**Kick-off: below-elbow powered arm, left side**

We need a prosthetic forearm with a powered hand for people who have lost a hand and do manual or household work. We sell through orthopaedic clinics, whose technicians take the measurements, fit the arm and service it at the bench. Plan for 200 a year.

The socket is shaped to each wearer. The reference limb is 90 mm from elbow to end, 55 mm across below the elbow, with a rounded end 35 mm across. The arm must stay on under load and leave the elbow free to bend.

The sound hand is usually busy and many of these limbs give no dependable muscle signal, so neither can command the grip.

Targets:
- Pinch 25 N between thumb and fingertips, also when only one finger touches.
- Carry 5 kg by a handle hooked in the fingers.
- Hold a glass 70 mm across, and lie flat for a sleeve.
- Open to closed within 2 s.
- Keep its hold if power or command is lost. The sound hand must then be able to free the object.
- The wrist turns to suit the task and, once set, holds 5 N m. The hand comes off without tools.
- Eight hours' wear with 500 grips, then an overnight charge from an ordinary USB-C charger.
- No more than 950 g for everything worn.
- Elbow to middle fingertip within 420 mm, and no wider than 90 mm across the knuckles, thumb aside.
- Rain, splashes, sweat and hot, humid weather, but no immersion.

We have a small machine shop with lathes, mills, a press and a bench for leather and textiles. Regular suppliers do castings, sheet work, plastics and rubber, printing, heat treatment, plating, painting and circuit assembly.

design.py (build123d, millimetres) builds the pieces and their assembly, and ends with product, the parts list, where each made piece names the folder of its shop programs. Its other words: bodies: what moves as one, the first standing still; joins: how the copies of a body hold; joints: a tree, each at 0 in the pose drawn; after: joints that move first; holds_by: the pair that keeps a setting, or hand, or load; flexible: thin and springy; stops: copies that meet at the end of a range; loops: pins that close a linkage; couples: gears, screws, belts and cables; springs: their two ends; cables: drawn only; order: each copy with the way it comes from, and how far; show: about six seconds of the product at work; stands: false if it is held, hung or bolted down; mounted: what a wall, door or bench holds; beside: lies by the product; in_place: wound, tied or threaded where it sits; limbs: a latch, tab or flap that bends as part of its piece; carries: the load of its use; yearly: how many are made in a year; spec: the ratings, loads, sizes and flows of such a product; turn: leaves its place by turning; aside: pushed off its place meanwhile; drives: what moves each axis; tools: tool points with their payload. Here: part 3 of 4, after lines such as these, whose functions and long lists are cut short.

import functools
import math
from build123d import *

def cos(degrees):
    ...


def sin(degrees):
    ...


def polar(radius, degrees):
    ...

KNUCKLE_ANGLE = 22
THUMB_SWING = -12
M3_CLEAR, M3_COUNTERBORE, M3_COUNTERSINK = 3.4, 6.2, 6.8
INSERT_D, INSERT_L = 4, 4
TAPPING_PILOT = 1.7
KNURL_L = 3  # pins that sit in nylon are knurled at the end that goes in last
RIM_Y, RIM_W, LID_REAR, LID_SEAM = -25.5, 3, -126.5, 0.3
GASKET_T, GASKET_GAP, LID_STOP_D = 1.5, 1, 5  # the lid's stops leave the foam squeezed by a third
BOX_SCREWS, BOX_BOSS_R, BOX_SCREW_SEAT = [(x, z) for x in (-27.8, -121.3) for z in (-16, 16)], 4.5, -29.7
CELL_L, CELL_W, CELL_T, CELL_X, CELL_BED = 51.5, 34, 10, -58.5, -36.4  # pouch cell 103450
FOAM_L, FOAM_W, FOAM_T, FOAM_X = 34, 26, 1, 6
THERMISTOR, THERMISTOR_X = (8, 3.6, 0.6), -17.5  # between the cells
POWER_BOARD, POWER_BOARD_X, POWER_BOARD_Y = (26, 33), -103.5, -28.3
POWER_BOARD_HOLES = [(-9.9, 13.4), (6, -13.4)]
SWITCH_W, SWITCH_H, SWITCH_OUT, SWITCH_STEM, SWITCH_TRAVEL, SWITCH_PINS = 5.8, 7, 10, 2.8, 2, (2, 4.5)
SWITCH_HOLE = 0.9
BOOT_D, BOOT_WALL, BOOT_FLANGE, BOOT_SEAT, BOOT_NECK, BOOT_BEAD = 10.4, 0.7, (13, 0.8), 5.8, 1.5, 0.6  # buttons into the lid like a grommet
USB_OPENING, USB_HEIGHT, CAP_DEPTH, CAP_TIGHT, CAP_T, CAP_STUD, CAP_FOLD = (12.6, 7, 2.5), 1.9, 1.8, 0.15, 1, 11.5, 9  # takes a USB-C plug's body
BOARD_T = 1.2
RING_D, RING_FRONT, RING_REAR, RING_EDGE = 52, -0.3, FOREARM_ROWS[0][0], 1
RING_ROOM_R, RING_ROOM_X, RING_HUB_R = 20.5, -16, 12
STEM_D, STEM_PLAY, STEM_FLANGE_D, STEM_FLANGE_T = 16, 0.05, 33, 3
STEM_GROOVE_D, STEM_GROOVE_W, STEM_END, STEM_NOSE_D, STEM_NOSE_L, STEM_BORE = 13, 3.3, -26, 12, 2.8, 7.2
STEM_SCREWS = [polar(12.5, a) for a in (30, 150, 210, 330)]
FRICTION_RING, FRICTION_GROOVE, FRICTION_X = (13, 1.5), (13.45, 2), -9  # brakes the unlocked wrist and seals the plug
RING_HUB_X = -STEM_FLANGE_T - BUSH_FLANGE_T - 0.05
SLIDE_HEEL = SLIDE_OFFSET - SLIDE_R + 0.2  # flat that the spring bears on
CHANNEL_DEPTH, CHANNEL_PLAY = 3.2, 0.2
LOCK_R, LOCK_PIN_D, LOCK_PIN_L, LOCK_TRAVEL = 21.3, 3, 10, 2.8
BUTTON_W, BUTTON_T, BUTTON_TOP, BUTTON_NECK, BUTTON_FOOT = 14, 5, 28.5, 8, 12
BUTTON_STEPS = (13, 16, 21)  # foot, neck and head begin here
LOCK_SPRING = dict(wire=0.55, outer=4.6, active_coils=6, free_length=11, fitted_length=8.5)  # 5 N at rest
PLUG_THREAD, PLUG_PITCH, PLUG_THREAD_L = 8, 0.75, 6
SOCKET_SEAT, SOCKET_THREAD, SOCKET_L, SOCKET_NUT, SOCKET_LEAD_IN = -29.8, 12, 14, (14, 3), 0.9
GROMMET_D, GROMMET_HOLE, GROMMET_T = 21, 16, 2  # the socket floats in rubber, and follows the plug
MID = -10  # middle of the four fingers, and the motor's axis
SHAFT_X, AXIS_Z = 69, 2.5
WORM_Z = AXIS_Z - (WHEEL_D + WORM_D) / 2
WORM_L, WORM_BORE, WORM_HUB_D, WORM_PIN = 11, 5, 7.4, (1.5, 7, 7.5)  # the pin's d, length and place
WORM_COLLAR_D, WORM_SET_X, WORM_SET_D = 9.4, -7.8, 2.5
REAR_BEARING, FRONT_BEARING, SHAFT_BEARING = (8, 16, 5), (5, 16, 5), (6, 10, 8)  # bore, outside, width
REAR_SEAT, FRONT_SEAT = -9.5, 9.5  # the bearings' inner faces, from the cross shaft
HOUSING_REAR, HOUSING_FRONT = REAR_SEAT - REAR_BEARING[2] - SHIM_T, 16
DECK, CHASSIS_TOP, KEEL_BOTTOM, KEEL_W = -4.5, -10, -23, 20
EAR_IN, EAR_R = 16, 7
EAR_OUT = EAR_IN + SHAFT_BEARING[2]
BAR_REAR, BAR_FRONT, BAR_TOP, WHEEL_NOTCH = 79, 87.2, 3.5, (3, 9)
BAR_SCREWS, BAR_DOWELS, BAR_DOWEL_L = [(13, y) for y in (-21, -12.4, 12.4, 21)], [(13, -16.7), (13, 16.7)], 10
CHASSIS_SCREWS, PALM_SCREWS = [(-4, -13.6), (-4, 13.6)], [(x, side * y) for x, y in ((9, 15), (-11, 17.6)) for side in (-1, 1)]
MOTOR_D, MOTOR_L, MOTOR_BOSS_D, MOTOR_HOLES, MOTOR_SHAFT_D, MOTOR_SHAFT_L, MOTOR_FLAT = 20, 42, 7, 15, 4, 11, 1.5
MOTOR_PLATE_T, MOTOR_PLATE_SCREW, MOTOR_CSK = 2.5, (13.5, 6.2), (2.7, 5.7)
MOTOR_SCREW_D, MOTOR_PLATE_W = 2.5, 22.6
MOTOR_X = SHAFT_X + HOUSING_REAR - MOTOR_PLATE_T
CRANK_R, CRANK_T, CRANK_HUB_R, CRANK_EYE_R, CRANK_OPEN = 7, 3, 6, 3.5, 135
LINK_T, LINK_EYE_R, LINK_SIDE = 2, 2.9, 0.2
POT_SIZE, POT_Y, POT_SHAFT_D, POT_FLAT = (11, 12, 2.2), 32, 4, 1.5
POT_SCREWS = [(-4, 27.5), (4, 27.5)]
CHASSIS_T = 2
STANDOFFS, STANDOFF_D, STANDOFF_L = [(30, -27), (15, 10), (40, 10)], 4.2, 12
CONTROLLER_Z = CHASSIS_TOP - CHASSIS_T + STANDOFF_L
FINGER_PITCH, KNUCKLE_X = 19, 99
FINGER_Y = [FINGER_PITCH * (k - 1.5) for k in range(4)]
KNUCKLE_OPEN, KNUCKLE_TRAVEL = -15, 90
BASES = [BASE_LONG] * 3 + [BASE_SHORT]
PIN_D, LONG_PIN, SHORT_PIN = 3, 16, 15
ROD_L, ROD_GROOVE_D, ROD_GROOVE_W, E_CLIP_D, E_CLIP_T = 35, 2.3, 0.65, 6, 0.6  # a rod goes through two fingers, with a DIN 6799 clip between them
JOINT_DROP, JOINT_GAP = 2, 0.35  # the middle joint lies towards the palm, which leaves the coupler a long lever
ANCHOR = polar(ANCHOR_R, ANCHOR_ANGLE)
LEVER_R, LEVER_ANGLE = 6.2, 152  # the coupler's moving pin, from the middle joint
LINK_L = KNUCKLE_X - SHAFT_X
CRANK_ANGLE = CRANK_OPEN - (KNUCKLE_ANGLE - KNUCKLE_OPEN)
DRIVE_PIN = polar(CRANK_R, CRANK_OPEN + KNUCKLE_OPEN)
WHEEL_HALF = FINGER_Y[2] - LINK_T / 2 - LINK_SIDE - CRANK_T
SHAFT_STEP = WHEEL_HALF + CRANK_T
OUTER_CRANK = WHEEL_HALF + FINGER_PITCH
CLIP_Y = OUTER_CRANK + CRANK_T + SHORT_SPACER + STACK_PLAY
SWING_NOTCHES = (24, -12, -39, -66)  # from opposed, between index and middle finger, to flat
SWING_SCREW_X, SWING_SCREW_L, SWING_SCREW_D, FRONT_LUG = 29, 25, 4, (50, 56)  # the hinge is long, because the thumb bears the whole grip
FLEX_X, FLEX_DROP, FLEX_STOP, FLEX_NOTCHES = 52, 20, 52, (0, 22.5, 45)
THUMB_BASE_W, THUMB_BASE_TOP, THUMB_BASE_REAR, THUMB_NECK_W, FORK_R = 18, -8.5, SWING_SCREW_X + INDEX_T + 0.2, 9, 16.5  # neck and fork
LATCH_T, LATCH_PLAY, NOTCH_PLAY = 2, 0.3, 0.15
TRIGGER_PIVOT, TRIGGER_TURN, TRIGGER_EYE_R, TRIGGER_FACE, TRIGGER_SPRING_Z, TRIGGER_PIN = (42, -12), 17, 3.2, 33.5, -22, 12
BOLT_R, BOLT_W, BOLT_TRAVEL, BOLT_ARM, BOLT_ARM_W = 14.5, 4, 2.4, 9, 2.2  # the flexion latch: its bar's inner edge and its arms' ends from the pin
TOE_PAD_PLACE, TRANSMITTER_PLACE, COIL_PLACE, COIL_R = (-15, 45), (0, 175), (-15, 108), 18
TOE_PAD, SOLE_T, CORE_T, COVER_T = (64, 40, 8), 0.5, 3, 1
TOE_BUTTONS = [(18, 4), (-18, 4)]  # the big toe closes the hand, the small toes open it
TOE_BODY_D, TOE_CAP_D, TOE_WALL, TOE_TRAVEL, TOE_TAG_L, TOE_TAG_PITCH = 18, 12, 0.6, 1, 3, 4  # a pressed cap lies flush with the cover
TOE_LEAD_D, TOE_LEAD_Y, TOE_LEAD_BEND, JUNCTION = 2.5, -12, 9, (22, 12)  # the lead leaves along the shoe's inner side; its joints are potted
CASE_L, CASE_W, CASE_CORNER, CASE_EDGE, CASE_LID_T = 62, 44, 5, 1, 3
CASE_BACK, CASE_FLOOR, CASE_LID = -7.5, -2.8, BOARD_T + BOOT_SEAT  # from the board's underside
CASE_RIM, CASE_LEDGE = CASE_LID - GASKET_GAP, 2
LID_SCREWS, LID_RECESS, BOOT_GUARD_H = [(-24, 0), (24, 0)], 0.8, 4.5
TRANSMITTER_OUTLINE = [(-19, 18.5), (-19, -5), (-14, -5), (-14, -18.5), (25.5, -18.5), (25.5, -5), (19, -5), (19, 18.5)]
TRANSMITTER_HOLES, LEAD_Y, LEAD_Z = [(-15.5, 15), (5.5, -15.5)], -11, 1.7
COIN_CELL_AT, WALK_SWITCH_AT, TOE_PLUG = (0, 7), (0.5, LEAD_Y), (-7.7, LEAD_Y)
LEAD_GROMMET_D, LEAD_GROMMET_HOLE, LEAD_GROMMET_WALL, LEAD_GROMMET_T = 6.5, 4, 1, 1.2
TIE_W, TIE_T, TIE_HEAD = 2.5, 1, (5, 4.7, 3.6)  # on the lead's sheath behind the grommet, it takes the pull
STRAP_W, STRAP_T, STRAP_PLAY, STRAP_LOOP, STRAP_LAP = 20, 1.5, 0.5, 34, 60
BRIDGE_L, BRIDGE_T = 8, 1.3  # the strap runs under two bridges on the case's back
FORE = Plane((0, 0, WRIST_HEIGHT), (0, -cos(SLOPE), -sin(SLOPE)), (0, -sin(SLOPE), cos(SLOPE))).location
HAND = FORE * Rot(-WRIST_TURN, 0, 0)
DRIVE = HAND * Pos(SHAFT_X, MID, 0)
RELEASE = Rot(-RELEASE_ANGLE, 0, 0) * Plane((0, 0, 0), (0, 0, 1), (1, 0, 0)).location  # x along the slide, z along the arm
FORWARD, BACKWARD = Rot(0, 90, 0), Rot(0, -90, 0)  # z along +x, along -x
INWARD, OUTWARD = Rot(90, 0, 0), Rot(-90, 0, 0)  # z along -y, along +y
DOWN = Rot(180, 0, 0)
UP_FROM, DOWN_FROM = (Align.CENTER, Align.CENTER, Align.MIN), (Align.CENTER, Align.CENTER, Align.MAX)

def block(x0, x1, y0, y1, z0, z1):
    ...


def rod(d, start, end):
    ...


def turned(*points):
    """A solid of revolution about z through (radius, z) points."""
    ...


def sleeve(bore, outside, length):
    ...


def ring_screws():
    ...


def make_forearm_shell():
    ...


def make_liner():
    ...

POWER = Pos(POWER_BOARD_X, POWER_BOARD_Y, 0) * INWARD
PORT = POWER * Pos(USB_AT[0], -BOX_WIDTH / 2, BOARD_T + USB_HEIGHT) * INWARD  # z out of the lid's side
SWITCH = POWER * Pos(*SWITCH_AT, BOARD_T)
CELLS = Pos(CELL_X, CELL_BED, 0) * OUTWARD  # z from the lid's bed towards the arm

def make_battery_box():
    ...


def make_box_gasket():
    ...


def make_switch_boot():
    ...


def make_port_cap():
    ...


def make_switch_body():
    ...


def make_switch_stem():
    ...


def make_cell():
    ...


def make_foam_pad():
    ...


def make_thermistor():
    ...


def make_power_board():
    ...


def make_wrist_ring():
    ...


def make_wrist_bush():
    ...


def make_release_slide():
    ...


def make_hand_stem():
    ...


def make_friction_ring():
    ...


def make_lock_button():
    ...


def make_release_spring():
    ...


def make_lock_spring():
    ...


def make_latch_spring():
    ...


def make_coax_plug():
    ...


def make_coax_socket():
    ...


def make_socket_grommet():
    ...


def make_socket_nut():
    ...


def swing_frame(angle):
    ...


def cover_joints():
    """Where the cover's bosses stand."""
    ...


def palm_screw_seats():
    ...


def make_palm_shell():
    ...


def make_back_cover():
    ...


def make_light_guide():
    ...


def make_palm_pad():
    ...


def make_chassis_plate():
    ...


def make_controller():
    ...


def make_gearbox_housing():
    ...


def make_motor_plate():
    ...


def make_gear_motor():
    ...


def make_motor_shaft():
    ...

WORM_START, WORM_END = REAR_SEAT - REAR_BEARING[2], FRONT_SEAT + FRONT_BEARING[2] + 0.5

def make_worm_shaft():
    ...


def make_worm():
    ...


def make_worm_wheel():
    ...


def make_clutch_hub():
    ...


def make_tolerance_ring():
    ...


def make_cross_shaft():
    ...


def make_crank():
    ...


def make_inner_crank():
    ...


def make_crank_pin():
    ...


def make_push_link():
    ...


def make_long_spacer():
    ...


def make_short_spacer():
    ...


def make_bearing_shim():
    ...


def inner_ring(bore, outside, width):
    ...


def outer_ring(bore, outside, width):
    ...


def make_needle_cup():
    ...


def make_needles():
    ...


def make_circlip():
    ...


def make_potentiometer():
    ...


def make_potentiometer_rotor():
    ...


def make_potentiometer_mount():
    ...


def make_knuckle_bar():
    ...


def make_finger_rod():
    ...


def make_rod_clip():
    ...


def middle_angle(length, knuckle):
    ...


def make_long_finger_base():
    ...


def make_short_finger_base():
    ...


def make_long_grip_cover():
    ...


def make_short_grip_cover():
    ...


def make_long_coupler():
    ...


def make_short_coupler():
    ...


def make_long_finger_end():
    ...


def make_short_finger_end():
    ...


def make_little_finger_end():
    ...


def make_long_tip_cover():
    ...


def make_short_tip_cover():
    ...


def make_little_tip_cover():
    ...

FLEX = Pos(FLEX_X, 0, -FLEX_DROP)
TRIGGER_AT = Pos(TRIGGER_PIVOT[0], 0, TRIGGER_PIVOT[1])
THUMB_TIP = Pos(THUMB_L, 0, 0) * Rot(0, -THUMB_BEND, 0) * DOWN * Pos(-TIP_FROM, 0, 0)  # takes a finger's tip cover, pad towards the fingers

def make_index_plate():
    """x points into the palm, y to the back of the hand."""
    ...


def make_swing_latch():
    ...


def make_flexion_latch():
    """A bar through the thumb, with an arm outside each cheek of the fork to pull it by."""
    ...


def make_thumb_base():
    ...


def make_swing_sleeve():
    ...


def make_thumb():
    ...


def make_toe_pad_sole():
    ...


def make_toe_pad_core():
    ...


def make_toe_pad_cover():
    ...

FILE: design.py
def make_toe_button_body():
    with BuildPart() as body:
        Cylinder(TOE_BODY_D / 2, CORE_T, align=UP_FROM)
        with Locations((0, 0, TOE_WALL)):  # room for the cap's foot, which the lip above holds in
            Cylinder(TOE_CAP_D / 2 + 1, CORE_T - 2 * TOE_WALL, align=UP_FROM, mode=Mode.SUBTRACT)
            Cylinder(TOE_CAP_D / 2 + 0.1, CORE_T, align=UP_FROM, mode=Mode.SUBTRACT)
        with Locations((TOE_BODY_D / 2 + TOE_TAG_L, 0, CORE_T / 2)):
            with GridLocations(0, TOE_TAG_PITCH, 1, 2):
                Box(TOE_TAG_L + 1, 1.2, 0.3, align=(Align.MAX, Align.CENTER, Align.CENTER))  # solder tags
    return body.part


def make_toe_button_cap():
    with BuildPart() as cap:
        with Locations((0, 0, TOE_WALL + TOE_TRAVEL)):
            Cylinder(TOE_CAP_D / 2 + 0.9, CORE_T - 2 * TOE_WALL - TOE_TRAVEL - 0.05, align=UP_FROM)
            Cylinder(TOE_CAP_D / 2, CORE_T + COVER_T - TOE_WALL, align=UP_FROM)
        fillet(cap.faces().sort_by(Axis.Z)[-1].edges(), 0.8)
    return cap.part


def case_outline(inset):
    with BuildSketch() as outline:
        RectangleRounded(CASE_L - 2 * inset, CASE_W - 2 * inset, CASE_CORNER - inset)
    return outline.sketch


def case_room():
    """The opening inside the rim and the screws' bosses."""
    with BuildSketch() as outline:
        add(case_outline(RIM_W))
        for x, y in LID_SCREWS:
            with Locations((x + math.copysign(BOX_BOSS_R, x), y)):
                SlotOverall(4 * BOX_BOSS_R, 2 * BOX_BOSS_R, mode=Mode.SUBTRACT)
    return outline.sketch


LEAD_ENTRY = Pos(RIM_W - CASE_L / 2, LEAD_Y, LEAD_Z) * BACKWARD  # z out of the case, from its wall's inner face


def make_transmitter_case():
    slot, inside = STRAP_W / 2 + STRAP_PLAY, CASE_W / 2 - RIM_W
    roof = CASE_BACK + BRIDGE_T + STRAP_T + STRAP_PLAY
    with BuildPart() as case:
        extrude(Pos(0, 0, CASE_BACK) * case_outline(0), CASE_RIM - CASE_BACK)
        fillet(case.faces().sort_by(Axis.Z)[0].edges(), CASE_EDGE)
        extrude(Pos(0, 0, CASE_FLOOR) * case_room(), CASE_RIM - CASE_FLOOR, mode=Mode.SUBTRACT)
        # ledges and bosses under the board
        add([block(RIM_W - CASE_L / 2, CASE_L / 2 - RIM_W, *sorted((side * inside, side * (inside - CASE_LEDGE))), CASE_FLOOR, 0) for side in (-1, 1)])
        add([rod(5, (x, y, CASE_FLOOR), (x, y, 0)) for x, y in TRANSMITTER_HOLES])
        add([rod(TAPPING_PILOT, (x, y, 0), (x, y, -6.2)) for x, y in TRANSMITTER_HOLES], mode=Mode.SUBTRACT)
        add([rod(INSERT_D, (x, y, CASE_RIM), (x, y, CASE_RIM - INSERT_L - 1.5)) for x, y in LID_SCREWS], mode=Mode.SUBTRACT)
        # the strap's way, open between the bridges
        add(block(-CASE_L, CASE_L, -slot, slot, CASE_BACK + BRIDGE_T, roof), mode=Mode.SUBTRACT)
        add(block(BRIDGE_L - CASE_L / 2, CASE_L / 2 - BRIDGE_L, -slot, slot, CASE_BACK, roof), mode=Mode.SUBTRACT)
        # the grommet's hole, in a recess that thins the wall
        add([LEAD_ENTRY * rod(d, (0, 0, z), (0, 0, RIM_W)) for d, z in ((LEAD_GROMMET_HOLE, 0), (LEAD_GROMMET_D + 0.5, LEAD_GROMMET_WALL))], mode=Mode.SUBTRACT)
    return case.part


def make_transmitter_gasket():
    with BuildPart() as gasket:
        with BuildSketch():
            add(case_outline(0.3))
            add(case_room(), mode=Mode.SUBTRACT)
            with Locations(*LID_SCREWS):
                Circle(LID_STOP_D / 2 + 0.1, mode=Mode.SUBTRACT)
        extrude(amount=GASKET_T)
    return gasket.part

def make_transmitter_lid():
    recess = BOOT_D / 2 + BOOT_BEAD + 0.1
    with BuildPart() as lid:
        extrude(case_outline(0), CASE_LID_T)
        fillet(lid.faces().sort_by(Axis.Z)[-1].edges(), CASE_EDGE)
        add([rod(LID_STOP_D, (x, y, 0), (x, y, -GASKET_GAP)) for x, y in LID_SCREWS])
        with Locations(Plane.XY.offset(CASE_LID_T)):
            with Locations(*LID_SCREWS):
                CounterSinkHole(M3_CLEAR / 2, M3_COUNTERSINK / 2, CASE_LID_T + GASKET_GAP, 90)
        with BuildSketch():  # room over the plug and the CR2032 in its holder, round the boot's seat
            add(case_room())
            with Locations(WALK_SWITCH_AT):
                Circle(BOOT_FLANGE[0] / 2, mode=Mode.SUBTRACT)
        extrude(amount=LID_RECESS, mode=Mode.SUBTRACT)
        with Locations((*WALK_SWITCH_AT, CASE_LID_T)):  # a collar guards the switch against knocks
            Cone(recess + 3, recess + 1.2, BOOT_GUARD_H - CASE_LID_T, align=UP_FROM)
        add([Pos(*WALK_SWITCH_AT) * rod(d, (0, 0, z), (0, 0, BOOT_GUARD_H)) for d, z in ((BOOT_D - 2 * CAP_TIGHT, 0), (2 * recess, BOOT_NECK))], mode=Mode.SUBTRACT)
    return lid.part


def make_transmitter_board():
    with BuildPart() as board:
        with BuildSketch() as outline:
            Polygon(*TRANSMITTER_OUTLINE, align=None)
            fillet(outline.vertices(), 1)
            with Locations(*TRANSMITTER_HOLES):
                Circle(1.2, mode=Mode.SUBTRACT)
            with Locations(WALK_SWITCH_AT):
                with GridLocations(*SWITCH_PINS, 3, 2):
                    Circle(SWITCH_HOLE / 2, mode=Mode.SUBTRACT)
        extrude(amount=BOARD_T)
    return board.part


def make_lead_grommet():
    with BuildPart() as grommet:
        with Locations((0, 0, -LEAD_GROMMET_T / 2), (0, 0, LEAD_GROMMET_WALL + LEAD_GROMMET_T / 2)):
            Cylinder(LEAD_GROMMET_D / 2, LEAD_GROMMET_T)
        fillet(grommet.edges().filter_by(GeomType.CIRCLE), 0.4 * LEAD_GROMMET_T)
        Cylinder(LEAD_GROMMET_HOLE / 2, LEAD_GROMMET_WALL, align=UP_FROM)
        Cylinder(TOE_LEAD_D / 2, 4 * LEAD_GROMMET_T, mode=Mode.SUBTRACT)
    return grommet.part


def make_lead_tie():
    (long, wide, high), r = TIE_HEAD, TOE_LEAD_D / 2
    with BuildPart() as tie:
        with Locations((-r - TIE_T / 2, 0, -r - high / 2)):
            Box(long, wide, high)
            fillet(tie.edges().filter_by(Axis.Z), long / 5)
            fillet(tie.faces().sort_by(Axis.Z)[0].edges(), TIE_T / 3)
            Box(2 * TIE_T, TIE_W + 0.6, high, mode=Mode.SUBTRACT)  # the slot for the tail
            Box(TIE_T, TIE_W, high)  # the tail, cut flush
        with BuildSketch(Plane.XZ):  # the strap leaves the head sideways and comes back down into it
            for radius, mode in ((r + TIE_T, Mode.ADD), (r, Mode.SUBTRACT)):
                Circle(radius, mode=mode)
                Rectangle(radius, radius, align=(Align.MAX, Align.MAX), mode=mode)
        extrude(amount=TIE_W / 2, both=True)
    return tie.part


def make_ankle_strap():
    """Closed, with its hook end lapped over its loop side."""
    with BuildPart() as strap:
        with BuildSketch():
            SlotCenterToCenter(CASE_L, STRAP_LOOP + 2 * STRAP_T)
            SlotCenterToCenter(CASE_L, STRAP_LOOP, mode=Mode.SUBTRACT)
            with Locations((0, -STRAP_LOOP / 2 - STRAP_T)):
                Rectangle(STRAP_LAP, STRAP_T, align=(Align.CENTER, Align.MAX))
        extrude(amount=STRAP_W / 2, both=True)
    return strap.part


# ---------------------------------------------------------------- standard parts


def hexagon_socket(across, top, depth):
    return Solid.extrude(Face(Wire.make_polygon([(*polar(across / 2 / cos(30), a), top) for a in range(0, 360, 60)])), (0, 0, -depth))


def shank(d, length):
    return [(0, -length), (0.38 * d, -length), (d / 2, 0.12 * d - length)]


def cap_screw(d, length, head, key):
    with BuildPart() as screw:
        add(turned(*shank(d, length), (d / 2, 0), (head / 2, 0), (head / 2, 0.9 * d), (head / 2 - 0.1 * d, d), (0, d)))
        add(hexagon_socket(key, d, 0.55 * d), mode=Mode.SUBTRACT)
    return screw.part


def countersunk_screw(d, length, key):
    with BuildPart() as screw:
        add(turned(*shank(d, length), (d / 2, -0.62 * d), (1.12 * d, 0), (0, 0)))
        add(hexagon_socket(key, 0, 0.44 * d), mode=Mode.SUBTRACT)
    return screw.part


def pan_screw(d, length, head, high, pointed=False):
    tip = [(0, -length), (0.2, -length), (d / 2, 0.8 * d - length)] if pointed else shank(d, length)
    with BuildPart() as screw:
        add(turned(*tip, (d / 2, 0), (head / 2, 0), (head / 2, 0.5 * high), (0.32 * head, high), (0, high)))
        with Locations((0, 0, high)):
            for turn in (0, 90):
                Box(0.5 * head, 0.5, 0.5 * high, rotation=(0, 0, turn), align=DOWN_FROM, mode=Mode.SUBTRACT)
    return screw.part


def set_screw(d, length, key):
    with BuildPart() as screw:
        add(turned(*shank(d, length), (d / 2, 0), (0, 0)))
        add(hexagon_socket(key, 0, 1.2), mode=Mode.SUBTRACT)
    return screw.part


def make_swing_screw():
    r, top = SWING_SCREW_D / 2 - 0.01, SWING_SCREW_L
    with BuildPart() as screw:
        add(turned(*shank(3, 6), (1.5, 0), (r, 0), (r, top), (3.5, top), (3.5, top + 2.6), (3.1, top + 3), (0, top + 3)))
        add(hexagon_socket(2, top + 3, 1.5), mode=Mode.SUBTRACT)
    return screw.part


def dowel(d, length):
    with BuildPart() as pin:
        Cylinder(d / 2, length, align=UP_FROM)
        chamfer(pin.edges().filter_by(GeomType.CIRCLE), 0.1 * d)
    return pin.part


def knurled_pin(d, length):
    with BuildPart() as pin:
        add(dowel(d, length))
        with Locations((0, 0, length)):
            with PolarLocations(d / 2, 8):
                Box(0.07 * d, 0.07 * d, KNURL_L, rotation=(0, 0, 45), align=DOWN_FROM, mode=Mode.SUBTRACT)
    return pin.part


def heat_set_insert(d, length):
    with BuildPart() as insert:
        Cylinder(d / 2, length, align=DOWN_FROM)
        Cylinder(d / 2 - 0.5, length, align=DOWN_FROM, mode=Mode.SUBTRACT)
    return insert.part


# ---------------------------------------------------------------- places

SIDES = (-1, 1)
KNUCKLES = [HAND * Pos(KNUCKLE_X, MID + y, AXIS_Z) for y in FINGER_Y]
BASE_AT = [at * Rot(0, KNUCKLE_ANGLE, 0) for at in KNUCKLES]
END_AT = [at * Pos(length, 0, -JOINT_DROP) * Rot(0, middle_angle(length, KNUCKLE_ANGLE), 0) for at, length in zip(BASE_AT, BASES)]
TIP_AT = [at * Pos(0, 0, JOINT_DROP) for at in END_AT]
ANCHOR_AT = [at * Pos(ANCHOR[0], 0, ANCHOR[1]) for at in KNUCKLES]
LEVER_AT = [at * Rot(0, -LEVER_ANGLE, 0) * Pos(LEVER_R, 0, 0) for at in END_AT]
DRIVE_PIN_AT = [at * Pos(DRIVE_PIN[0], 0, DRIVE_PIN[1]) for at in BASE_AT]
COUPLER_AT = [Plane(a.position, b.position - a.position, Plane(a).y_dir * -1).location * Pos(0, 0, -LINK_T / 2) for a, b in zip(ANCHOR_AT, LEVER_AT)]
ROD_AT = [row[k] * Pos(0, FINGER_PITCH / 2, 0) * INWARD * Rot(0, 0, turn) for row, turn in ((KNUCKLES, 180), (ANCHOR_AT, 90), (DRIVE_PIN_AT, -90)) for k in (0, 2)]  # x away from where the clip comes
SHAFT = DRIVE * Pos(0, 0, AXIS_Z) * INWARD * Rot(0, 0, CRANK_ANGLE)  # x along the cranks, z towards the thumb
HALVES = [SHAFT, SHAFT * DOWN]  # z outwards, on the thumb's side and on the little finger's
CRANK_AT = [HALVES[k // 2] * Pos(0, 0, z) for k, z in enumerate((OUTER_CRANK, WHEEL_HALF, WHEEL_HALF, OUTER_CRANK))]
LINK_AT = [at * Pos(-LINK_L, 0, 0) * INWARD * Pos(*polar(CRANK_R, CRANK_ANGLE), -LINK_T / 2) for at in KNUCKLES]
WORM = DRIVE * Pos(0, 0, WORM_Z) * Plane((0, 0, 0), (0, 0, 1), (1, 0, 0)).location  # x up, z towards the fingers
MOTOR = DRIVE * Pos(MOTOR_X - SHAFT_X, 0, WORM_Z) * Plane.YZ.location
POT = DRIVE * Pos(0, POT_Y + POT_SIZE[2], AXIS_Z) * INWARD
STEM = HAND * Plane.YZ.location
RING = FORE * RELEASE
SWING = HAND * swing_frame(THUMB_SWING)
THUMB = SWING * FLEX * Rot(0, FLEX_STOP, 0)
CELL_AT = [FORE * CELLS * Pos(0, 0, FOAM_T + k * (CELL_T + FOAM_T)) for k in range(2)]
LOCK_SPRING_AT = HAND * Pos(BUTTON_T / 2 + 0.15, 0, BUTTON_STEPS[0] - LOCK_SPRING["fitted_length"])
RELEASE_SPRING_AT = RING * Pos(SLIDE_HEEL, 0, RING_REAR + CHANNEL_DEPTH / 2) * BACKWARD
LATCH_SPRING_AT = [SWING * Pos(TRIGGER_FACE, 0, TRIGGER_SPRING_Z) * FORWARD, THUMB * Pos(BOLT_R + BOLT_W, 0, 0) * FORWARD]  # from the latch
TOES = Pos(*TOE_PAD_PLACE, SOLE_T) * Rot(0, 0, 90)  # on top of the pad's sole, x towards the big toe
TOE_BUTTON_AT = [TOES * Pos(x, y, 0) * Rot(0, 0, 180 if x > 0 else 0) for x, y in TOE_BUTTONS]  # their tags face each other
TRANSMITTER = Pos(*TRANSMITTER_PLACE, CASE_W / 2) * Plane.YZ.location  # x along the strap, z away from the ankle
WALK_SWITCH = TRANSMITTER * Pos(*WALK_SWITCH_AT, BOARD_T)


def across(at, length):
    """The place of a pin that lies across a finger, centred on it, and goes in from the little finger's side."""
    return at * OUTWARD * Pos(0, 0, -length / 2)


if __name__ == "__main__":
    insert, cell, foam_pad, crank_pin, push_link = heat_set_insert(INSERT_D, INSERT_L), make_cell(), make_foam_pad(), make_crank_pin(), make_push_link()
    outer_crank, inner_crank, long_spacer, short_spacer, circlip = make_crank(), make_inner_crank(), make_long_spacer(), make_short_spacer(), make_circlip()
    long_base, long_grip, long_coupler = make_long_finger_base(), make_long_grip_cover(), make_long_coupler()
    long_end, long_tip, finger_rod, rod_clip, latch_spring = make_long_finger_end(), make_long_tip_cover(), make_finger_rod(), make_rod_clip(), make_latch_spring()
    m3x6, m3x8, m3x10, m3x12 = (cap_screw(3, length, 5.5, 2.5) for length in (6, 8, 10, 12))
    plate_screw, stem_screw, motor_screw = cap_screw(2.5, 6, 4.5, 2), countersunk_screw(3, 8, 2), countersunk_screw(MOTOR_SCREW_D, 6, 1.5)
    board_screw, tapping_screw = pan_screw(2.5, 5, 5, 2.1), pan_screw(2.2, 6.5, 4.2, 1.8, pointed=True)
    bar_dowel, long_pin, short_pin = dowel(PIN_D, BAR_DOWEL_L), knurled_pin(PIN_D, LONG_PIN), knurled_pin(PIN_D, SHORT_PIN)
    needle_cup, needles, standoff = make_needle_cup(), make_needles(), sleeve(2.5, STANDOFF_D, STANDOFF_L)
    switch_body, switch_stem, switch_boot, toe_body, toe_cap = make_switch_body(), make_switch_stem(), make_switch_boot(), make_toe_button_body(), make_toe_button_cap()
    shaft_bearings = [half * Pos(0, 0, (EAR_IN + EAR_OUT) / 2) for half in HALVES]
    assembly = Compound(children=[
        FORE * make_forearm_shell(),  # Forearm shell-1
        FORE * make_liner(),  # Liner-1
        FORE * make_battery_box(),  # Battery box-1
        FORE * Pos(0, RIM_Y, 0) * INWARD * make_box_gasket(),  # Box gasket-1
        *[at * Pos(FOAM_X, 0, -FOAM_T) * foam_pad for at in CELL_AT],  # Foam pad
        *[at * cell for at in CELL_AT],  # Cell
        CELL_AT[0] * Pos(THERMISTOR_X, 0, CELL_T) * make_thermistor(),  # Thermistor-1
        FORE * POWER * make_power_board(),  # Power board-1
        FORE * SWITCH * switch_body,  # Switch body-1
        FORE * SWITCH * switch_stem,  # Switch stem-1
        FORE * SWITCH * Pos(0, 0, BOOT_SEAT) * switch_boot,  # Switch boot-1
        FORE * PORT * make_port_cap(),  # Port cap-1
        *[FORE * POWER * Pos(x, y, 0) * DOWN * tapping_screw for x, y in POWER_BOARD_HOLES],  # Tapping screw
        *[FORE * Pos(x, BOX_SCREW_SEAT, z) * INWARD * m3x8 for x, z in BOX_SCREWS],  # Box screw
        *[FORE * Pos(x, RIM_Y, z) * INWARD * insert for x, z in BOX_SCREWS],  # Insert
        *[FORE * at * Pos(0, 0, RING_REAR) * insert for at in ring_screws()],  # Insert
        *[FORE * at * Pos(0, 0, RING_ROOM_X) * m3x10 for at in ring_screws()],  # Ring screw
        RING * make_wrist_ring(),  # Wrist ring-1
        RING * Pos(0, 0, RING_HUB_X) * make_wrist_bush(),  # Wrist bush-1
        RING * Pos(0, 0, RING_REAR + 0.1) * make_release_slide(),  # Release slide-1
        RELEASE_SPRING_AT * make_release_spring(),  # Release spring-1
        FORE * Pos(SOCKET_SEAT - GROMMET_T, 0, 0) * FORWARD * make_socket_grommet(),  # Socket grommet-1
        FORE * Pos(SOCKET_SEAT, 0, 0) * Plane.YZ.location * make_coax_socket(),  # Coaxial socket-1
        FORE * Pos(SOCKET_SEAT - 3 * GROMMET_T, 0, 0) * BACKWARD * make_socket_nut(),  # Socket nut-1
        STEM * make_hand_stem(),  # Hand stem-1
        STEM * Pos(0, 0, FRICTION_X) * make_friction_ring(),  # Friction ring-1
        STEM * Pos(0, 0, STEM_END) * DOWN * make_coax_plug(),  # Coaxial plug-1
        *[STEM * Pos(y, z, -STEM_FLANGE_T) * DOWN * stem_screw for y, z in STEM_SCREWS],  # Stem screw
        *[STEM * Pos(y, z, 0) * DOWN * insert for y, z in STEM_SCREWS],  # Insert
        STEM * Pos(0, 0, 0.25) * make_lock_button(),  # Lock button-1
        STEM * Pos(0, LOCK_R, BUTTON_T - LOCK_PIN_L) * dowel(LOCK_PIN_D, LOCK_PIN_L),  # Lock pin-1
        LOCK_SPRING_AT * make_lock_spring(),  # Lock spring-1
        HAND * make_palm_shell(),  # Palm shell-1
        HAND * make_back_cover(),  # Back cover-1
        HAND * make_light_guide(),  # Light guide-1
        HAND * make_palm_pad(),  # Palm pad-1
        *[HAND * Pos(at) * DOWN * insert for at in cover_joints()],  # Insert
        *[HAND * Pos(at) * DOWN * m3x10 for at in palm_screw_seats()],  # Palm screw
        HAND * Pos(0, 0, CHASSIS_TOP - CHASSIS_T) * make_chassis_plate(),  # Chassis plate-1
        *[HAND * Pos(x, y, CHASSIS_TOP - CHASSIS_T) * standoff for x, y in STANDOFFS],  # Standoff
        HAND * Pos(0, 0, CONTROLLER_Z) * make_controller(),  # Controller-1
        *[HAND * Pos(x, y, CONTROLLER_Z + BOARD_T) * board_screw for x, y in STANDOFFS],  # Board screw
        DRIVE * make_gearbox_housing(),  # Gearbox housing-1
        *[DRIVE * Pos(x, y, CHASSIS_TOP - CHASSIS_T) * DOWN * m3x6 for x, y in CHASSIS_SCREWS],  # Chassis screw
        MOTOR * make_motor_plate(),  # Motor plate-1
        *[MOTOR * Pos(side * MOTOR_PLATE_SCREW[0], MOTOR_PLATE_SCREW[1], 0) * DOWN * plate_screw for side in SIDES],  # Plate screw
        *[MOTOR * Pos(side * MOTOR_HOLES / 2, 0, MOTOR_PLATE_T - 0.05) * motor_screw for side in SIDES],  # Motor screw
        MOTOR * make_gear_motor(),  # Gear motor-1
        WORM * Pos(0, 0, MOTOR_X - SHAFT_X) * make_motor_shaft(),  # Motor shaft-1
        WORM * make_worm_shaft(),  # Worm shaft-1
        WORM * make_worm(),  # Worm-1
        across(WORM * Pos(0, 0, WORM_PIN[2]), WORM_PIN[1]) * dowel(*WORM_PIN[:2]),  # Worm pin-1
        WORM * Pos(MOTOR_FLAT + 3, 0, WORM_SET_X) * FORWARD * set_screw(WORM_SET_D, 3, 1.3),  # Set screw-1
        WORM * Pos(0, 0, HOUSING_REAR) * make_bearing_shim(),  # Bearing shim-1
        WORM * Pos(0, 0, WORM_START) * inner_ring(*REAR_BEARING),  # Rear bearing inner ring-1
        WORM * Pos(0, 0, WORM_START) * outer_ring(*REAR_BEARING),  # Rear bearing outer ring-1
        WORM * Pos(0, 0, FRONT_SEAT) * inner_ring(*FRONT_BEARING),  # Front bearing inner ring-1
        WORM * Pos(0, 0, FRONT_SEAT) * outer_ring(*FRONT_BEARING),  # Front bearing outer ring-1
        SHAFT * make_cross_shaft(),  # Cross shaft-1
        SHAFT * make_worm_wheel(),  # Worm wheel-1
        SHAFT * make_clutch_hub(),  # Clutch hub-1
        SHAFT * make_tolerance_ring(),  # Tolerance ring-1
        *[at * outer_crank for at in CRANK_AT[::3]],  # Crank
        *[at * inner_crank for at in CRANK_AT[1:3]],  # Inner crank
        *[at * Pos(CRANK_R, 0, 0) * crank_pin for at in CRANK_AT],  # Crank pin
        *[at * push_link for at in LINK_AT],  # Push link
        *[half * Pos(0, 0, SHAFT_STEP) * long_spacer for half in HALVES],  # Long spacer
        *[half * Pos(0, 0, OUTER_CRANK + CRANK_T) * short_spacer for half in HALVES],  # Short spacer
        *[half * Pos(0, 0, CLIP_Y + 0.05) * circlip for half in HALVES],  # Circlip
        *[at * needles for at in shaft_bearings],  # Shaft bearing needles
        *[at * needle_cup for at in shaft_bearings],  # Shaft bearing cup
        POT * make_potentiometer(),  # Potentiometer-1
        POT * Rot(0, 0, CRANK_ANGLE) * make_potentiometer_rotor(),  # Potentiometer rotor-1
        DRIVE * make_potentiometer_mount(),  # Potentiometer mount-1
        *[DRIVE * Pos(x, y, CHASSIS_TOP - CHASSIS_T) * DOWN * tapping_screw for x, y in POT_SCREWS],  # Tapping screw
        HAND * Pos(KNUCKLE_X, MID, AXIS_Z) * make_knuckle_bar(),  # Knuckle bar-1
        *[DRIVE * Pos(x, y, CHASSIS_TOP) * bar_dowel for x, y in BAR_DOWELS],  # Bar dowel
        *[DRIVE * Pos(x, y, BAR_TOP) * m3x12 for x, y in BAR_SCREWS],  # Bar screw
        *[at * long_base for at in BASE_AT[:3]],  # Long finger base
        BASE_AT[3] * make_short_finger_base(),  # Short finger base-1
        *[at * long_grip for at in BASE_AT[:3]],  # Long grip cover
        BASE_AT[3] * make_short_grip_cover(),  # Short grip cover-1
        *[at * long_coupler for at in COUPLER_AT[:3]],  # Long coupler
        COUPLER_AT[3] * make_short_coupler(),  # Short coupler-1
        *[at * long_end for at in END_AT[:2]],  # Long finger end
        END_AT[2] * make_short_finger_end(),  # Short finger end-1
        END_AT[3] * make_little_finger_end(),  # Little finger end-1
        *[at * long_tip for at in TIP_AT[:2]],  # Long tip cover
        TIP_AT[2] * make_short_tip_cover(),  # Short tip cover-1
        TIP_AT[3] * make_little_tip_cover(),  # Little tip cover-1
        *[at * finger_rod for at in ROD_AT],  # Finger rod
        *[at * Pos(0, 0, -E_CLIP_T / 2) * rod_clip for at in ROD_AT],  # Rod clip
        *[across(at, SHORT_PIN) * short_pin for at in END_AT],  # Middle pin
        *[across(at, SHORT_PIN) * short_pin for at in LEVER_AT],  # Lever pin
        HAND * swing_frame(0) * Pos(SWING_SCREW_X, 0, 0) * Plane.YZ.location * make_index_plate(),  # Index plate-1
        SWING * make_thumb_base(),  # Thumb base-1
        SWING * Pos(THUMB_BASE_REAR, 0, 0) * FORWARD * make_swing_sleeve(),  # Swing sleeve-1
        SWING * Pos(SWING_SCREW_X, 0, 0) * FORWARD * make_swing_screw(),  # Swing screw-1
        SWING * Pos(SWING_SCREW_X, 0, 0) * FORWARD * insert,  # Swing insert-1
        SWING * TRIGGER_AT * INWARD * Pos(0, 0, -LATCH_T / 2) * make_swing_latch(),  # Swing latch-1
        THUMB * make_thumb(),  # Thumb-1
        THUMB * THUMB_TIP * long_tip,  # Thumb tip cover-1
        THUMB * Pos(0, 0, -LATCH_T / 2) * make_flexion_latch(),  # Flexion latch-1
        across(THUMB, LONG_PIN) * long_pin,  # Thumb pin-1
        across(SWING * TRIGGER_AT, TRIGGER_PIN) * knurled_pin(PIN_D, TRIGGER_PIN),  # Latch pin-1
        *[at * latch_spring for at in LATCH_SPRING_AT],  # Latch spring
        TOES * Pos(0, 0, -SOLE_T) * make_toe_pad_sole(),  # Toe pad sole-1
        TOES * make_toe_pad_core(),  # Toe pad core-1
        TOES * Pos(0, 0, CORE_T) * make_toe_pad_cover(),  # Toe pad cover-1
        *[at * toe_body for at in TOE_BUTTON_AT],  # Toe button body
        *[at * toe_cap for at in TOE_BUTTON_AT],  # Toe button cap
        TRANSMITTER * make_transmitter_case(),  # Transmitter case-1
        TRANSMITTER * make_transmitter_board(),  # Transmitter board-1
        *[TRANSMITTER * Pos(x, y, BOARD_T) * tapping_screw for x, y in TRANSMITTER_HOLES],  # Tapping screw
        WALK_SWITCH * switch_body,  # Switch body-2
        WALK_SWITCH * switch_stem,  # Switch stem-2
        WALK_SWITCH * Pos(0, 0, BOOT_SEAT) * switch_boot,  # Switch boot-2
        TRANSMITTER * Pos(0, 0, CASE_RIM) * make_transmitter_gasket(),  # Transmitter gasket-1
        TRANSMITTER * Pos(0, 0, CASE_LID) * make_transmitter_lid(),  # Transmitter lid-1
        *[TRANSMITTER * Pos(x, y, CASE_RIM) * insert for x, y in LID_SCREWS],  # Insert
        *[TRANSMITTER * Pos(x, y, CASE_LID + CASE_LID_T - 0.04) * stem_screw for x, y in LID_SCREWS],  # Lid screw
        TRANSMITTER * LEAD_ENTRY * make_lead_grommet(),  # Lead grommet-1
        TRANSMITTER * LEAD_ENTRY * Pos(0, 0, -LEAD_GROMMET_T - TIE_HEAD[1] / 2) * OUTWARD * Rot(0, 180, 0) * make_lead_tie(),  # Lead tie-1
        TRANSMITTER * Pos(0, 0, CASE_BACK + BRIDGE_T - STRAP_LOOP / 2) * INWARD * make_ankle_strap(),  # Ankle strap-1
    ])


# ---------------------------------------------------------------- product


def point(frame, x=0, y=0, z=0):
    return [round(v, 4) for v in (frame * Pos(x, y, z)).position]


def way(frame, x, y, z):
    return [round(v, 6) for v in (frame * Pos(x, y, z)).position - frame.position]


def copies(name, *numbers):
    return [f"{name}-{n}" for n in numbers]


def put(names, frame, x, y, z):
    """An assembly step: these copies come from this far off, in this frame."""
    offset = Vector(way(frame, x, y, z))
    return {"put": [names] if isinstance(names, str) else names, "from": list(offset.normalized()), "travel": round(offset.length, 2)}


def thread(male, d, pitch, start, end):
    return {"male": male, "d": d, "pitch": pitch, "from": list(start), "to": list(end)}


def made(name, material, finish, **more):
    return {name: {"folder": name.lower().replace(" ", "_"), "material": material, "finish": finish, **more}}


def bearing(name, sold_as, grams):
    return {f"{name} {ring} ring": {"bought": sold_as, "material": "bearing steel 100Cr6", "finish": "steel", "grams": round(grams * share, 2)} for ring, share in (("inner", 0.3), ("outer", 0.7))}


def pin(sold_as, d, length):
    return {"bought": sold_as.format(d, length), "material": "hardened stainless steel 420, 52 HRC", "finish": "stainless steel", "grams": round(0.0061 * d**2 * length, 2)}


def rings(name):
    return [f"{name} inner ring-1", f"{name} outer ring-1"]


def cable(d, colour, body, frame, *points):
    return {"d": d, "finish": f"{colour} pvc", "through": [[body, point(frame, *p)] for p in points]}


BLACK, GREY, WHITE = "#232326 plastic", "#69748a", "white paint"
ALUMINIUM, BRONZE, STAINLESS, HARD_STRIP = "aluminium 6061-T6", "phosphor bronze", "stainless steel 304", "spring steel"
TOUGH_STEEL, CASE_STEEL = "alloy steel 42CrMo4", "case-hardening steel 16MnCr5"  # the first is bought quenched and tempered, 30 HRC
MOTOR_NAME = "gear motor 20 mm, 7.4 V, 73:1 spur gearbox, 240 rpm, 0.12 N m rated, 0.41 N m and 3 A at stall"
POT_NAME, SWITCH_NAME = "hollow-shaft position potentiometer 10 k, 11 x 12, 4 mm flatted bore", "PCB latching push switch 5.8 x 5.8, self-locking"
GEAR_SET, NEEDLE_NAME = "matched worm gear set, module 0.8, 28:1, centres 16: ground worm and throated wheel", "drawn cup needle bearing HK0608, 6 x 10 x 8"
TOE_BUTTON_NAME = "sealed flat push button 18 x 5, momentary, 1 NO, 8 N, 1 mm travel, IP67, 24 V 50 mA, with solder tags"
PAYLOAD = 5
FINGERS = ["index", "middle", "ring", "little"]
ROD_OF = ["middle", "middle", "ring", "ring"]  # the finger whose base counts as carrying the drive rod
BASE_OF = copies("Long finger base", 1, 2, 3) + ["Short finger base-1"]
GRIP_OF = copies("Long grip cover", 1, 2, 3) + ["Short grip cover-1"]
COUPLER_OF = copies("Long coupler", 1, 2, 3) + ["Short coupler-1"]
END_OF = copies("Long finger end", 1, 2) + ["Short finger end-1", "Little finger end-1"]
TIP_OF = copies("Long tip cover", 1, 2) + ["Short tip cover-1", "Little tip cover-1"]
CRANK_OF = ["Crank-1", "Inner crank-1", "Inner crank-2", "Crank-2"]
SHELL_INSERTS, STEM_INSERTS, COVER_INSERTS = copies("Insert", *range(1, 10)), copies("Insert", *range(10, 14)), copies("Insert", *range(14, 18))
CASE_INSERTS, COMMANDS = copies("Insert", 18, 19), ["close button", "open button"]
FOUR, ACROSS, ALONG = (1, 2, 3, 4), way(HAND, 0, 1, 0), way(HAND, 1, 0, 0)
CLOSING = [KNUCKLE_OPEN - KNUCKLE_ANGLE, KNUCKLE_OPEN + KNUCKLE_TRAVEL - KNUCKLE_ANGLE]
SWINGING = [SWING_NOTCHES[-1] - THUMB_SWING, SWING_NOTCHES[0] - THUMB_SWING]
BOARD_TOP, MOTOR_REAR = CONTROLLER_Z + BOARD_T, MOTOR_X - MOTOR_L + 1.5
PLUG_TAGS, SOCKET_TAGS, CELL_END = STEM_END + PLUG_THREAD_L + 4, SOCKET_SEAT - SOCKET_L - 4.5, CELL_X - CELL_L / 2
SHEATH_END, TOE_TAGS = RIM_W - CASE_L / 2 + LEAD_GROMMET_T + TIE_HEAD[1], TOE_BUTTONS[0][0] - TOE_BODY_D / 2 - TOE_TAG_L
SIGNAL_TAG, COMMON_TAG = (TOE_BUTTONS[0][1] + side * TOE_TAG_PITCH / 2 for side in SIDES)

def finger_joints(k):
    name = FINGERS[k]
    opened, closed = (middle_angle(BASES[k], KNUCKLE_ANGLE + end) - middle_angle(BASES[k], KNUCKLE_ANGLE) for end in CLOSING)
    curl = [math.floor(opened), math.ceil(closed)]
    hinge = {"type": "hinge", "axis": ACROSS}
    return [
        {**hinge, "name": f"{name} knuckle", "on": "palm", "moves": f"{name} base", "at": point(KNUCKLES[k]), "range": CLOSING},
        {**hinge, "name": f"{name} middle joint", "on": f"{name} base", "moves": f"{name} end", "at": point(END_AT[k]), "range": curl},
        {**hinge, "name": f"{name} coupler pivot", "on": "palm", "moves": f"{name} coupler", "at": point(ANCHOR_AT[k])},
        {**hinge, "name": f"{name} crank pin", "on": "cross shaft", "moves": f"{name} link", "at": point(LINK_AT[k], z=LINK_T / 2)},
    ]


def finger_group(k):
    """A finger is built on the bench, and comes off the hand whole."""
    return {"group": FINGERS[k], "steps": [
        {"put": [BASE_OF[k]]}, put(GRIP_OF[k], BASE_AT[k], 36, 0, 0), put(COUPLER_OF[k], COUPLER_AT[k], -55, 0, 0), put(END_OF[k], BASE_AT[k], 20, 0, 0),
        put([f"Middle pin-{k + 1}", f"Lever pin-{k + 1}"], HAND, 0, 18, 0), put(TIP_OF[k], END_AT[k], 30, 0, 0)]}


def crank_group(n):
    return {"group": f"crank {n}", "steps": [{"put": [CRANK_OF[n - 1]]}, put(f"Push link-{n}", CRANK_AT[n - 1], 0, 0, 8), put(f"Crank pin-{n}", CRANK_AT[n - 1], 0, 0, 10)]}


def battery_lead(d, colour, y, z, plug, pin_z):
    """From the cells' ends, in a loop past the board's edge, into a plug on its back."""
    x, end = POWER_BOARD_X + plug[0], plug[1] + pin_z
    return cable(d, colour, "forearm", FORE, (CELL_END, y, z), (CELL_END - 2.6, y + 1.3, z), (CELL_END - 3.8, y + 5, z), (CELL_END - 4, -12.5, z + (end - z) / 10), (x + 2.6, -9, (z + end) / 2),
                 (x, -12.5, end - (end - z) / 10), (x, -18, end), (x, POWER_BOARD_Y, end))


def toe_lead():
    """Three cores in one sheath: through the grommet, round a coil of slack and along the pad's channel."""
    entry = [point(TRANSMITTER, x, LEAD_Y, LEAD_Z) for x in (SHEATH_END, RIM_W - CASE_L / 2, -CASE_L / 2, -CASE_L / 2 - 12)]
    coil = [point(Pos(*COIL_PLACE, 9 - turn / 120), *polar(COIL_R, -turn)) for turn in range(0, 721, 45)]
    bend = [(TOE_LEAD_BEND * (1 - sin(a)), TOE_LEAD_Y + TOE_LEAD_BEND * (1 - cos(a))) for a in (0, 30, 60, 90)]
    channel = [point(TOES, x, y, CORE_T / 2) for x, y in [(TOE_PAD[0] / 2 + out, TOE_LEAD_Y) for out in (8, 0, -8, -16)] + bend]
    return cable(TOE_LEAD_D, "black", "forearm", Location(), *entry, *coil, *channel)


product = {
    "name": "Below-elbow prosthetic arm with a powered hand",
    "yearly": 200,
    "pieces": {
        **made("Forearm shell", "PA12", WHITE),
        **made("Battery box", "PA12", WHITE),
        **made("Box gasket", "foam", "light grey foam"),  # closed-cell
        **made("Switch boot", "silicone", "white rubber"),
        **made("Port cap", "silicone", "white rubber"),
        **made("Foam pad", "foam", "black foam"),
        **made("Power board", "FR4", "green"),
        **made("Controller", "FR4", "green"),
        **made("Wrist ring", ALUMINIUM, "aluminium"),
        **made("Release slide", STAINLESS, "blackened steel"),
        **made("Release spring", STAINLESS, "stainless steel"),
        **made("Hand stem", "aluminium 7075-T6", "aluminium", threads=[thread(False, PLUG_THREAD, PLUG_PITCH, (0, 0, STEM_END), (0, 0, STEM_END + PLUG_THREAD_L + 2))]),
        **made("Lock button", "aluminium 5052-H32", "aluminium"),
        **made("Lock spring", STAINLESS, "stainless steel"),
        **made("Palm shell", "PA12", BLACK),
        **made("Back cover", "PA12", BLACK),
        **made("Light guide", "resin", "#8fe0d0 plastic"),
        **made("Palm pad", "silicone", f"{GREY} rubber"),
        **made("Chassis plate", ALUMINIUM, "aluminium"),
        **made("Gearbox housing", ALUMINIUM, "aluminium"),
        **made("Motor plate", ALUMINIUM, "aluminium"),
        **made("Worm shaft", TOUGH_STEEL, "steel"),
        **made("Clutch hub", TOUGH_STEEL, "steel"),
        **made("Cross shaft", CASE_STEEL, "blackened steel"),
        **made("Bearing shim", STAINLESS, "stainless steel"),
        **made("Crank", TOUGH_STEEL, "blackened steel"),
        **made("Inner crank", TOUGH_STEEL, "blackened steel"),
        **made("Finger rod", "stainless steel 420", "stainless steel"),
        **made("Crank pin", "stainless steel 420", "stainless steel"),
        **made("Push link", HARD_STRIP, "nickel"),
        **made("Long spacer", "brass C360", "brass"),
        **made("Short spacer", "brass C360", "brass"),
        **made("Potentiometer mount", "PA12", BLACK),
        **made("Knuckle bar", ALUMINIUM, "aluminium"),
        **{name: entry for size in ("Long", "Short") for piece in (
            made(f"{size} finger base", "PA12", BLACK),
            made(f"{size} grip cover", "silicone", f"{GREY} rubber"),
            made(f"{size} coupler", BRONZE, "bronze")) for name, entry in piece.items()},
        **{name: entry for size in ("Long", "Short", "Little") for piece in (
            made(f"{size} finger end", "PA12", f"{GREY} plastic"),
            made(f"{size} tip cover", "silicone", f"{GREY} rubber")) for name, entry in piece.items()},
        **made("Thumb base", "PA12", BLACK),
        **made("Thumb", "PA12", BLACK),
        **made("Swing sleeve", "brass C360", "brass"),
        **{name: entry for piece in ("Index plate", "Swing latch", "Flexion latch") for name, entry in made(piece, STAINLESS, "blackened steel").items()},
        **made("Latch spring", STAINLESS, "stainless steel"),
        **made("Thumb tip cover", "silicone", "#2b2c30 rubber", folder="long_tip_cover"),
        **made("Toe pad sole", "PET", "black plastic"),  # self-adhesive, it sticks to the shoe's insole
        **made("Toe pad core", "rubber NR", "black rubber"),
        **made("Toe pad cover", "leather", "black leather"),
        **made("Transmitter case", "PA12", BLACK),
        **made("Transmitter lid", "PA12", BLACK),
        **made("Transmitter gasket", "foam", "black foam"),  # closed-cell
        **made("Transmitter board", "FR4", "green"),
        "Toe button body": {"bought": TOE_BUTTON_NAME, "material": "pa66", "finish": "black plastic", "grams": 0.7},
        "Toe button cap": {"bought": TOE_BUTTON_NAME, "material": "pom", "finish": "grey plastic", "grams": 0.55},
        "Lead grommet": {"bought": "rubber grommet for a 4 mm hole, 4 x 2.5, 1 mm panel", "material": "rubber", "finish": "black rubber", "grams": 0.1, "flexible": True},
        "Lead tie": {"bought": "cable tie 2.5 x 100, nylon, 80 N", "material": "pa66", "finish": "natural white nylon", "grams": 0.3, "flexible": True},
        "Ankle strap": {"bought": "back-to-back hook-and-loop strap 20 x 300", "material": "nylon fabric", "finish": "black fabric", "grams": 3},
        "Liner": {"bought": "prosthetic limb liner, upper limb, size 18", "material": "silicone", "finish": "#b8935c rubber", "grams": 38},
        "Cell": {"bought": "lithium polymer pouch cell 103450, 3.7 V, 1800 mAh, with protection board and leads", "material": "foil pouch, lithium polymer", "finish": "silver foil", "grams": 35},
        "Thermistor": {"bought": "film thermistor NTC 10 k, B 3435, with leads and plug", "material": "polyimide film", "finish": "amber plastic", "grams": 0.1},
        "Switch body": {"bought": SWITCH_NAME, "material": "pa66", "finish": "black plastic", "grams": 0.4},
        "Switch stem": {"bought": SWITCH_NAME, "material": "pom", "finish": "white plastic", "grams": 0.05},
        "Socket grommet": {"bought": "rubber grommet for a 16 mm hole, 16 x 12, 2 mm panel", "material": "rubber", "finish": "black rubber", "grams": 1.44, "flexible": True},
        "Wrist bush": {"bought": "flanged plain bush 16 x 18 x 12, flange 24, plastic", "material": "filled pa6 with solid lubricant", "finish": "dark grey plastic", "grams": 1.2},
        "Coaxial socket": {"bought": "concentric power socket 5.5 x 2.5 for a turning plug, panel mount M12 x 1, 24 V 5 A", "material": "pa6, glass-filled", "finish": "black plastic", "grams": 2.6, "threads": [thread(True, SOCKET_THREAD, 1, (0, 0, -SOCKET_L), (0, 0, 0))]},
        "Socket nut": {"bought": "panel nut M12 x 1, 14 across flats", "material": "brass, nickel-plated", "finish": "nickel", "grams": 1.4, "threads": [thread(False, SOCKET_THREAD, 1, (0, 0, 0), (0, 0, SOCKET_NUT[1]))]},
        "Coaxial plug": {"bought": "concentric power plug 5.5 x 2.5, screw-in M8 x 0.75, 24 V 5 A", "material": "brass, nickel-plated", "finish": "nickel", "grams": 3, "threads": [thread(True, PLUG_THREAD, PLUG_PITCH, (0, 0, -PLUG_THREAD_L), (0, 0, 0))]},
        "Gear motor": {"bought": MOTOR_NAME, "material": "steel", "finish": "zinc steel", "grams": 43, "threads": [thread(False, MOTOR_SCREW_D, 0.45, (side * MOTOR_HOLES / 2, 0, 0), (side * MOTOR_HOLES / 2, 0, -4.5)) for side in SIDES]},
        "Motor shaft": {"bought": MOTOR_NAME, "material": "steel", "finish": "steel", "grams": 2},
        "Potentiometer": {"bought": POT_NAME, "material": "plastic", "finish": "black plastic", "grams": 0.3},
        "Potentiometer rotor": {"bought": POT_NAME, "material": "plastic", "finish": "white plastic", "grams": 0.1},
        "Worm": {"bought": GEAR_SET, "material": "case-hardened steel, 58 HRC, flanks ground", "finish": "steel", "grams": 5.2},
        "Worm wheel": {"bought": GEAR_SET, "material": "bronze CuSn12", "finish": "bronze", "grams": 18.2},
        "Tolerance ring": {"bought": "tolerance ring 14 x 8 for a groove of 12.5, torque-limiting, slips at 5 to 7 N m", "material": "stainless spring steel 301", "finish": "stainless steel", "grams": 0.8, "flexible": True},
        **bearing("Rear bearing", "ball bearing 688ZZ, 8 x 16 x 5", 3.8),
        **bearing("Front bearing", "ball bearing 625ZZ, 5 x 16 x 5", 5),
        "Shaft bearing cup": {"bought": NEEDLE_NAME, "material": "case-hardened sheet steel", "finish": "bright steel", "grams": 1.16},
        "Shaft bearing needles": {"bought": NEEDLE_NAME, "material": "bearing steel 100Cr6 needles in a steel cage", "finish": "bright steel", "grams": 0.95},
        "Circlip": {"bought": "shaft circlip DIN 471 6 x 0.7, groove 5.7 x 0.8", "material": "spring steel", "finish": "blackened spring steel", "grams": 0.14, "flexible": True},
        "Swing screw": {"bought": "shoulder screw 4 x 25, M3, hardened stainless", "material": "stainless steel 17-4PH", "finish": "stainless steel", "grams": 3.6, "threads": [thread(True, 3, 0.5, (0, 0, 0), (0, 0, -6))]},
        **{name: pin("hardened dowel pin {:g} m6 x {}, stainless, ISO 8734", d, length)
           for name, d, length in (("Bar dowel", PIN_D, BAR_DOWEL_L), ("Worm pin", *WORM_PIN[:2]), ("Lock pin", LOCK_PIN_D, LOCK_PIN_L))},
        **{name: pin("hardened hinge pin {:g} x {}, one end knurled, stainless", d, length)
           for name, d, length in (("Latch pin", PIN_D, TRIGGER_PIN), ("Thumb pin", PIN_D, LONG_PIN), ("Middle pin", PIN_D, SHORT_PIN), ("Lever pin", PIN_D, SHORT_PIN))},
        **{name: {"bought": size} for name, size in {
            "Insert": "INSERT M3x4", "Swing insert": "INSERT M3x4", "Friction ring": "ORING 13x1.5", "Rod clip": "DIN6799 2.3",
            "Standoff": "STANDOFF M2.5x12", "Tapping screw": "TAPPING 2.2x6.5", "Board screw": "ISO7045 M2.5x5", "Set screw": "ISO4026 M2.5x3",
            "Box screw": "ISO4762 M3x8", "Ring screw": "ISO4762 M3x10", "Palm screw": "ISO4762 M3x10", "Chassis screw": "ISO4762 M3x6", "Bar screw": "ISO4762 M3x12",
            "Plate screw": "ISO4762 M2.5x6", "Motor screw": "ISO10642 M2.5x6", "Stem screw": "ISO10642 M3x8", "Lid screw": "ISO10642 M3x8"}.items()},
    },
    "bodies": {
        "forearm": ["Forearm shell-1"],
        "release slide": ["Release slide-1"],
        "switch stem": ["Switch stem-1"],
        "palm": ["Palm shell-1", "Back cover-1", "Light guide-1", "Palm pad-1", "Hand stem-1", "Friction ring-1", "Coaxial plug-1", "Lock spring-1", "Chassis plate-1", "Controller-1", "Gearbox housing-1",
                 "Motor plate-1", "Gear motor-1", "Bearing shim-1", "Rear bearing outer ring-1", "Front bearing outer ring-1", "Potentiometer-1", "Potentiometer mount-1", "Knuckle bar-1",
                 "Swing screw-1", "Swing insert-1", "Index plate-1", *STEM_INSERTS, *COVER_INSERTS, *copies("Stem screw", *FOUR), *copies("Palm screw", *range(1, 9)), *copies("Standoff", 1, 2, 3),
                 *copies("Board screw", 1, 2, 3), *copies("Chassis screw", 1, 2), *copies("Plate screw", 1, 2), *copies("Motor screw", 1, 2), *copies("Shaft bearing cup", 1, 2),
                 *copies("Tapping screw", 3, 4), *copies("Bar screw", *FOUR), *copies("Bar dowel", 1, 2), *copies("Finger rod", *FOUR), *copies("Rod clip", *FOUR)],
        "lock button": ["Lock button-1", "Lock pin-1"],
        "worm": ["Worm shaft-1", "Worm-1", "Worm pin-1", "Motor shaft-1", "Set screw-1", "Rear bearing inner ring-1", "Front bearing inner ring-1"],
        "cross shaft": ["Cross shaft-1", "Clutch hub-1", "Tolerance ring-1", "Worm wheel-1", "Potentiometer rotor-1", *CRANK_OF, *copies("Crank pin", *FOUR), *copies("Long spacer", 1, 2),
                        *copies("Short spacer", 1, 2), *copies("Circlip", 1, 2), *copies("Shaft bearing needles", 1, 2)],
        **{f"{name} base": [BASE_OF[k], GRIP_OF[k], *rods] for k, (name, rods) in enumerate(zip(FINGERS, ([], ["Finger rod-5", "Rod clip-5"], ["Finger rod-6", "Rod clip-6"], [])))},
        **{f"{name} end": [END_OF[k], TIP_OF[k], f"Middle pin-{k + 1}", f"Lever pin-{k + 1}"] for k, name in enumerate(FINGERS)},
        **{f"{name} coupler": [COUPLER_OF[k]] for k, name in enumerate(FINGERS)},
        **{f"{name} link": [f"Push link-{k + 1}"] for k, name in enumerate(FINGERS)},
        "thumb base": ["Thumb base-1", "Swing sleeve-1", "Thumb pin-1", "Latch pin-1", "Latch spring-1"],
        "thumb": ["Thumb-1", "Thumb tip cover-1", "Latch spring-2"],
        "swing latch": ["Swing latch-1"],
        "flexion latch": ["Flexion latch-1"],
        **{name: [f"Toe button cap-{n}"] for n, name in enumerate(COMMANDS, 1)},
        "walking switch stem": ["Switch stem-2"],
    },
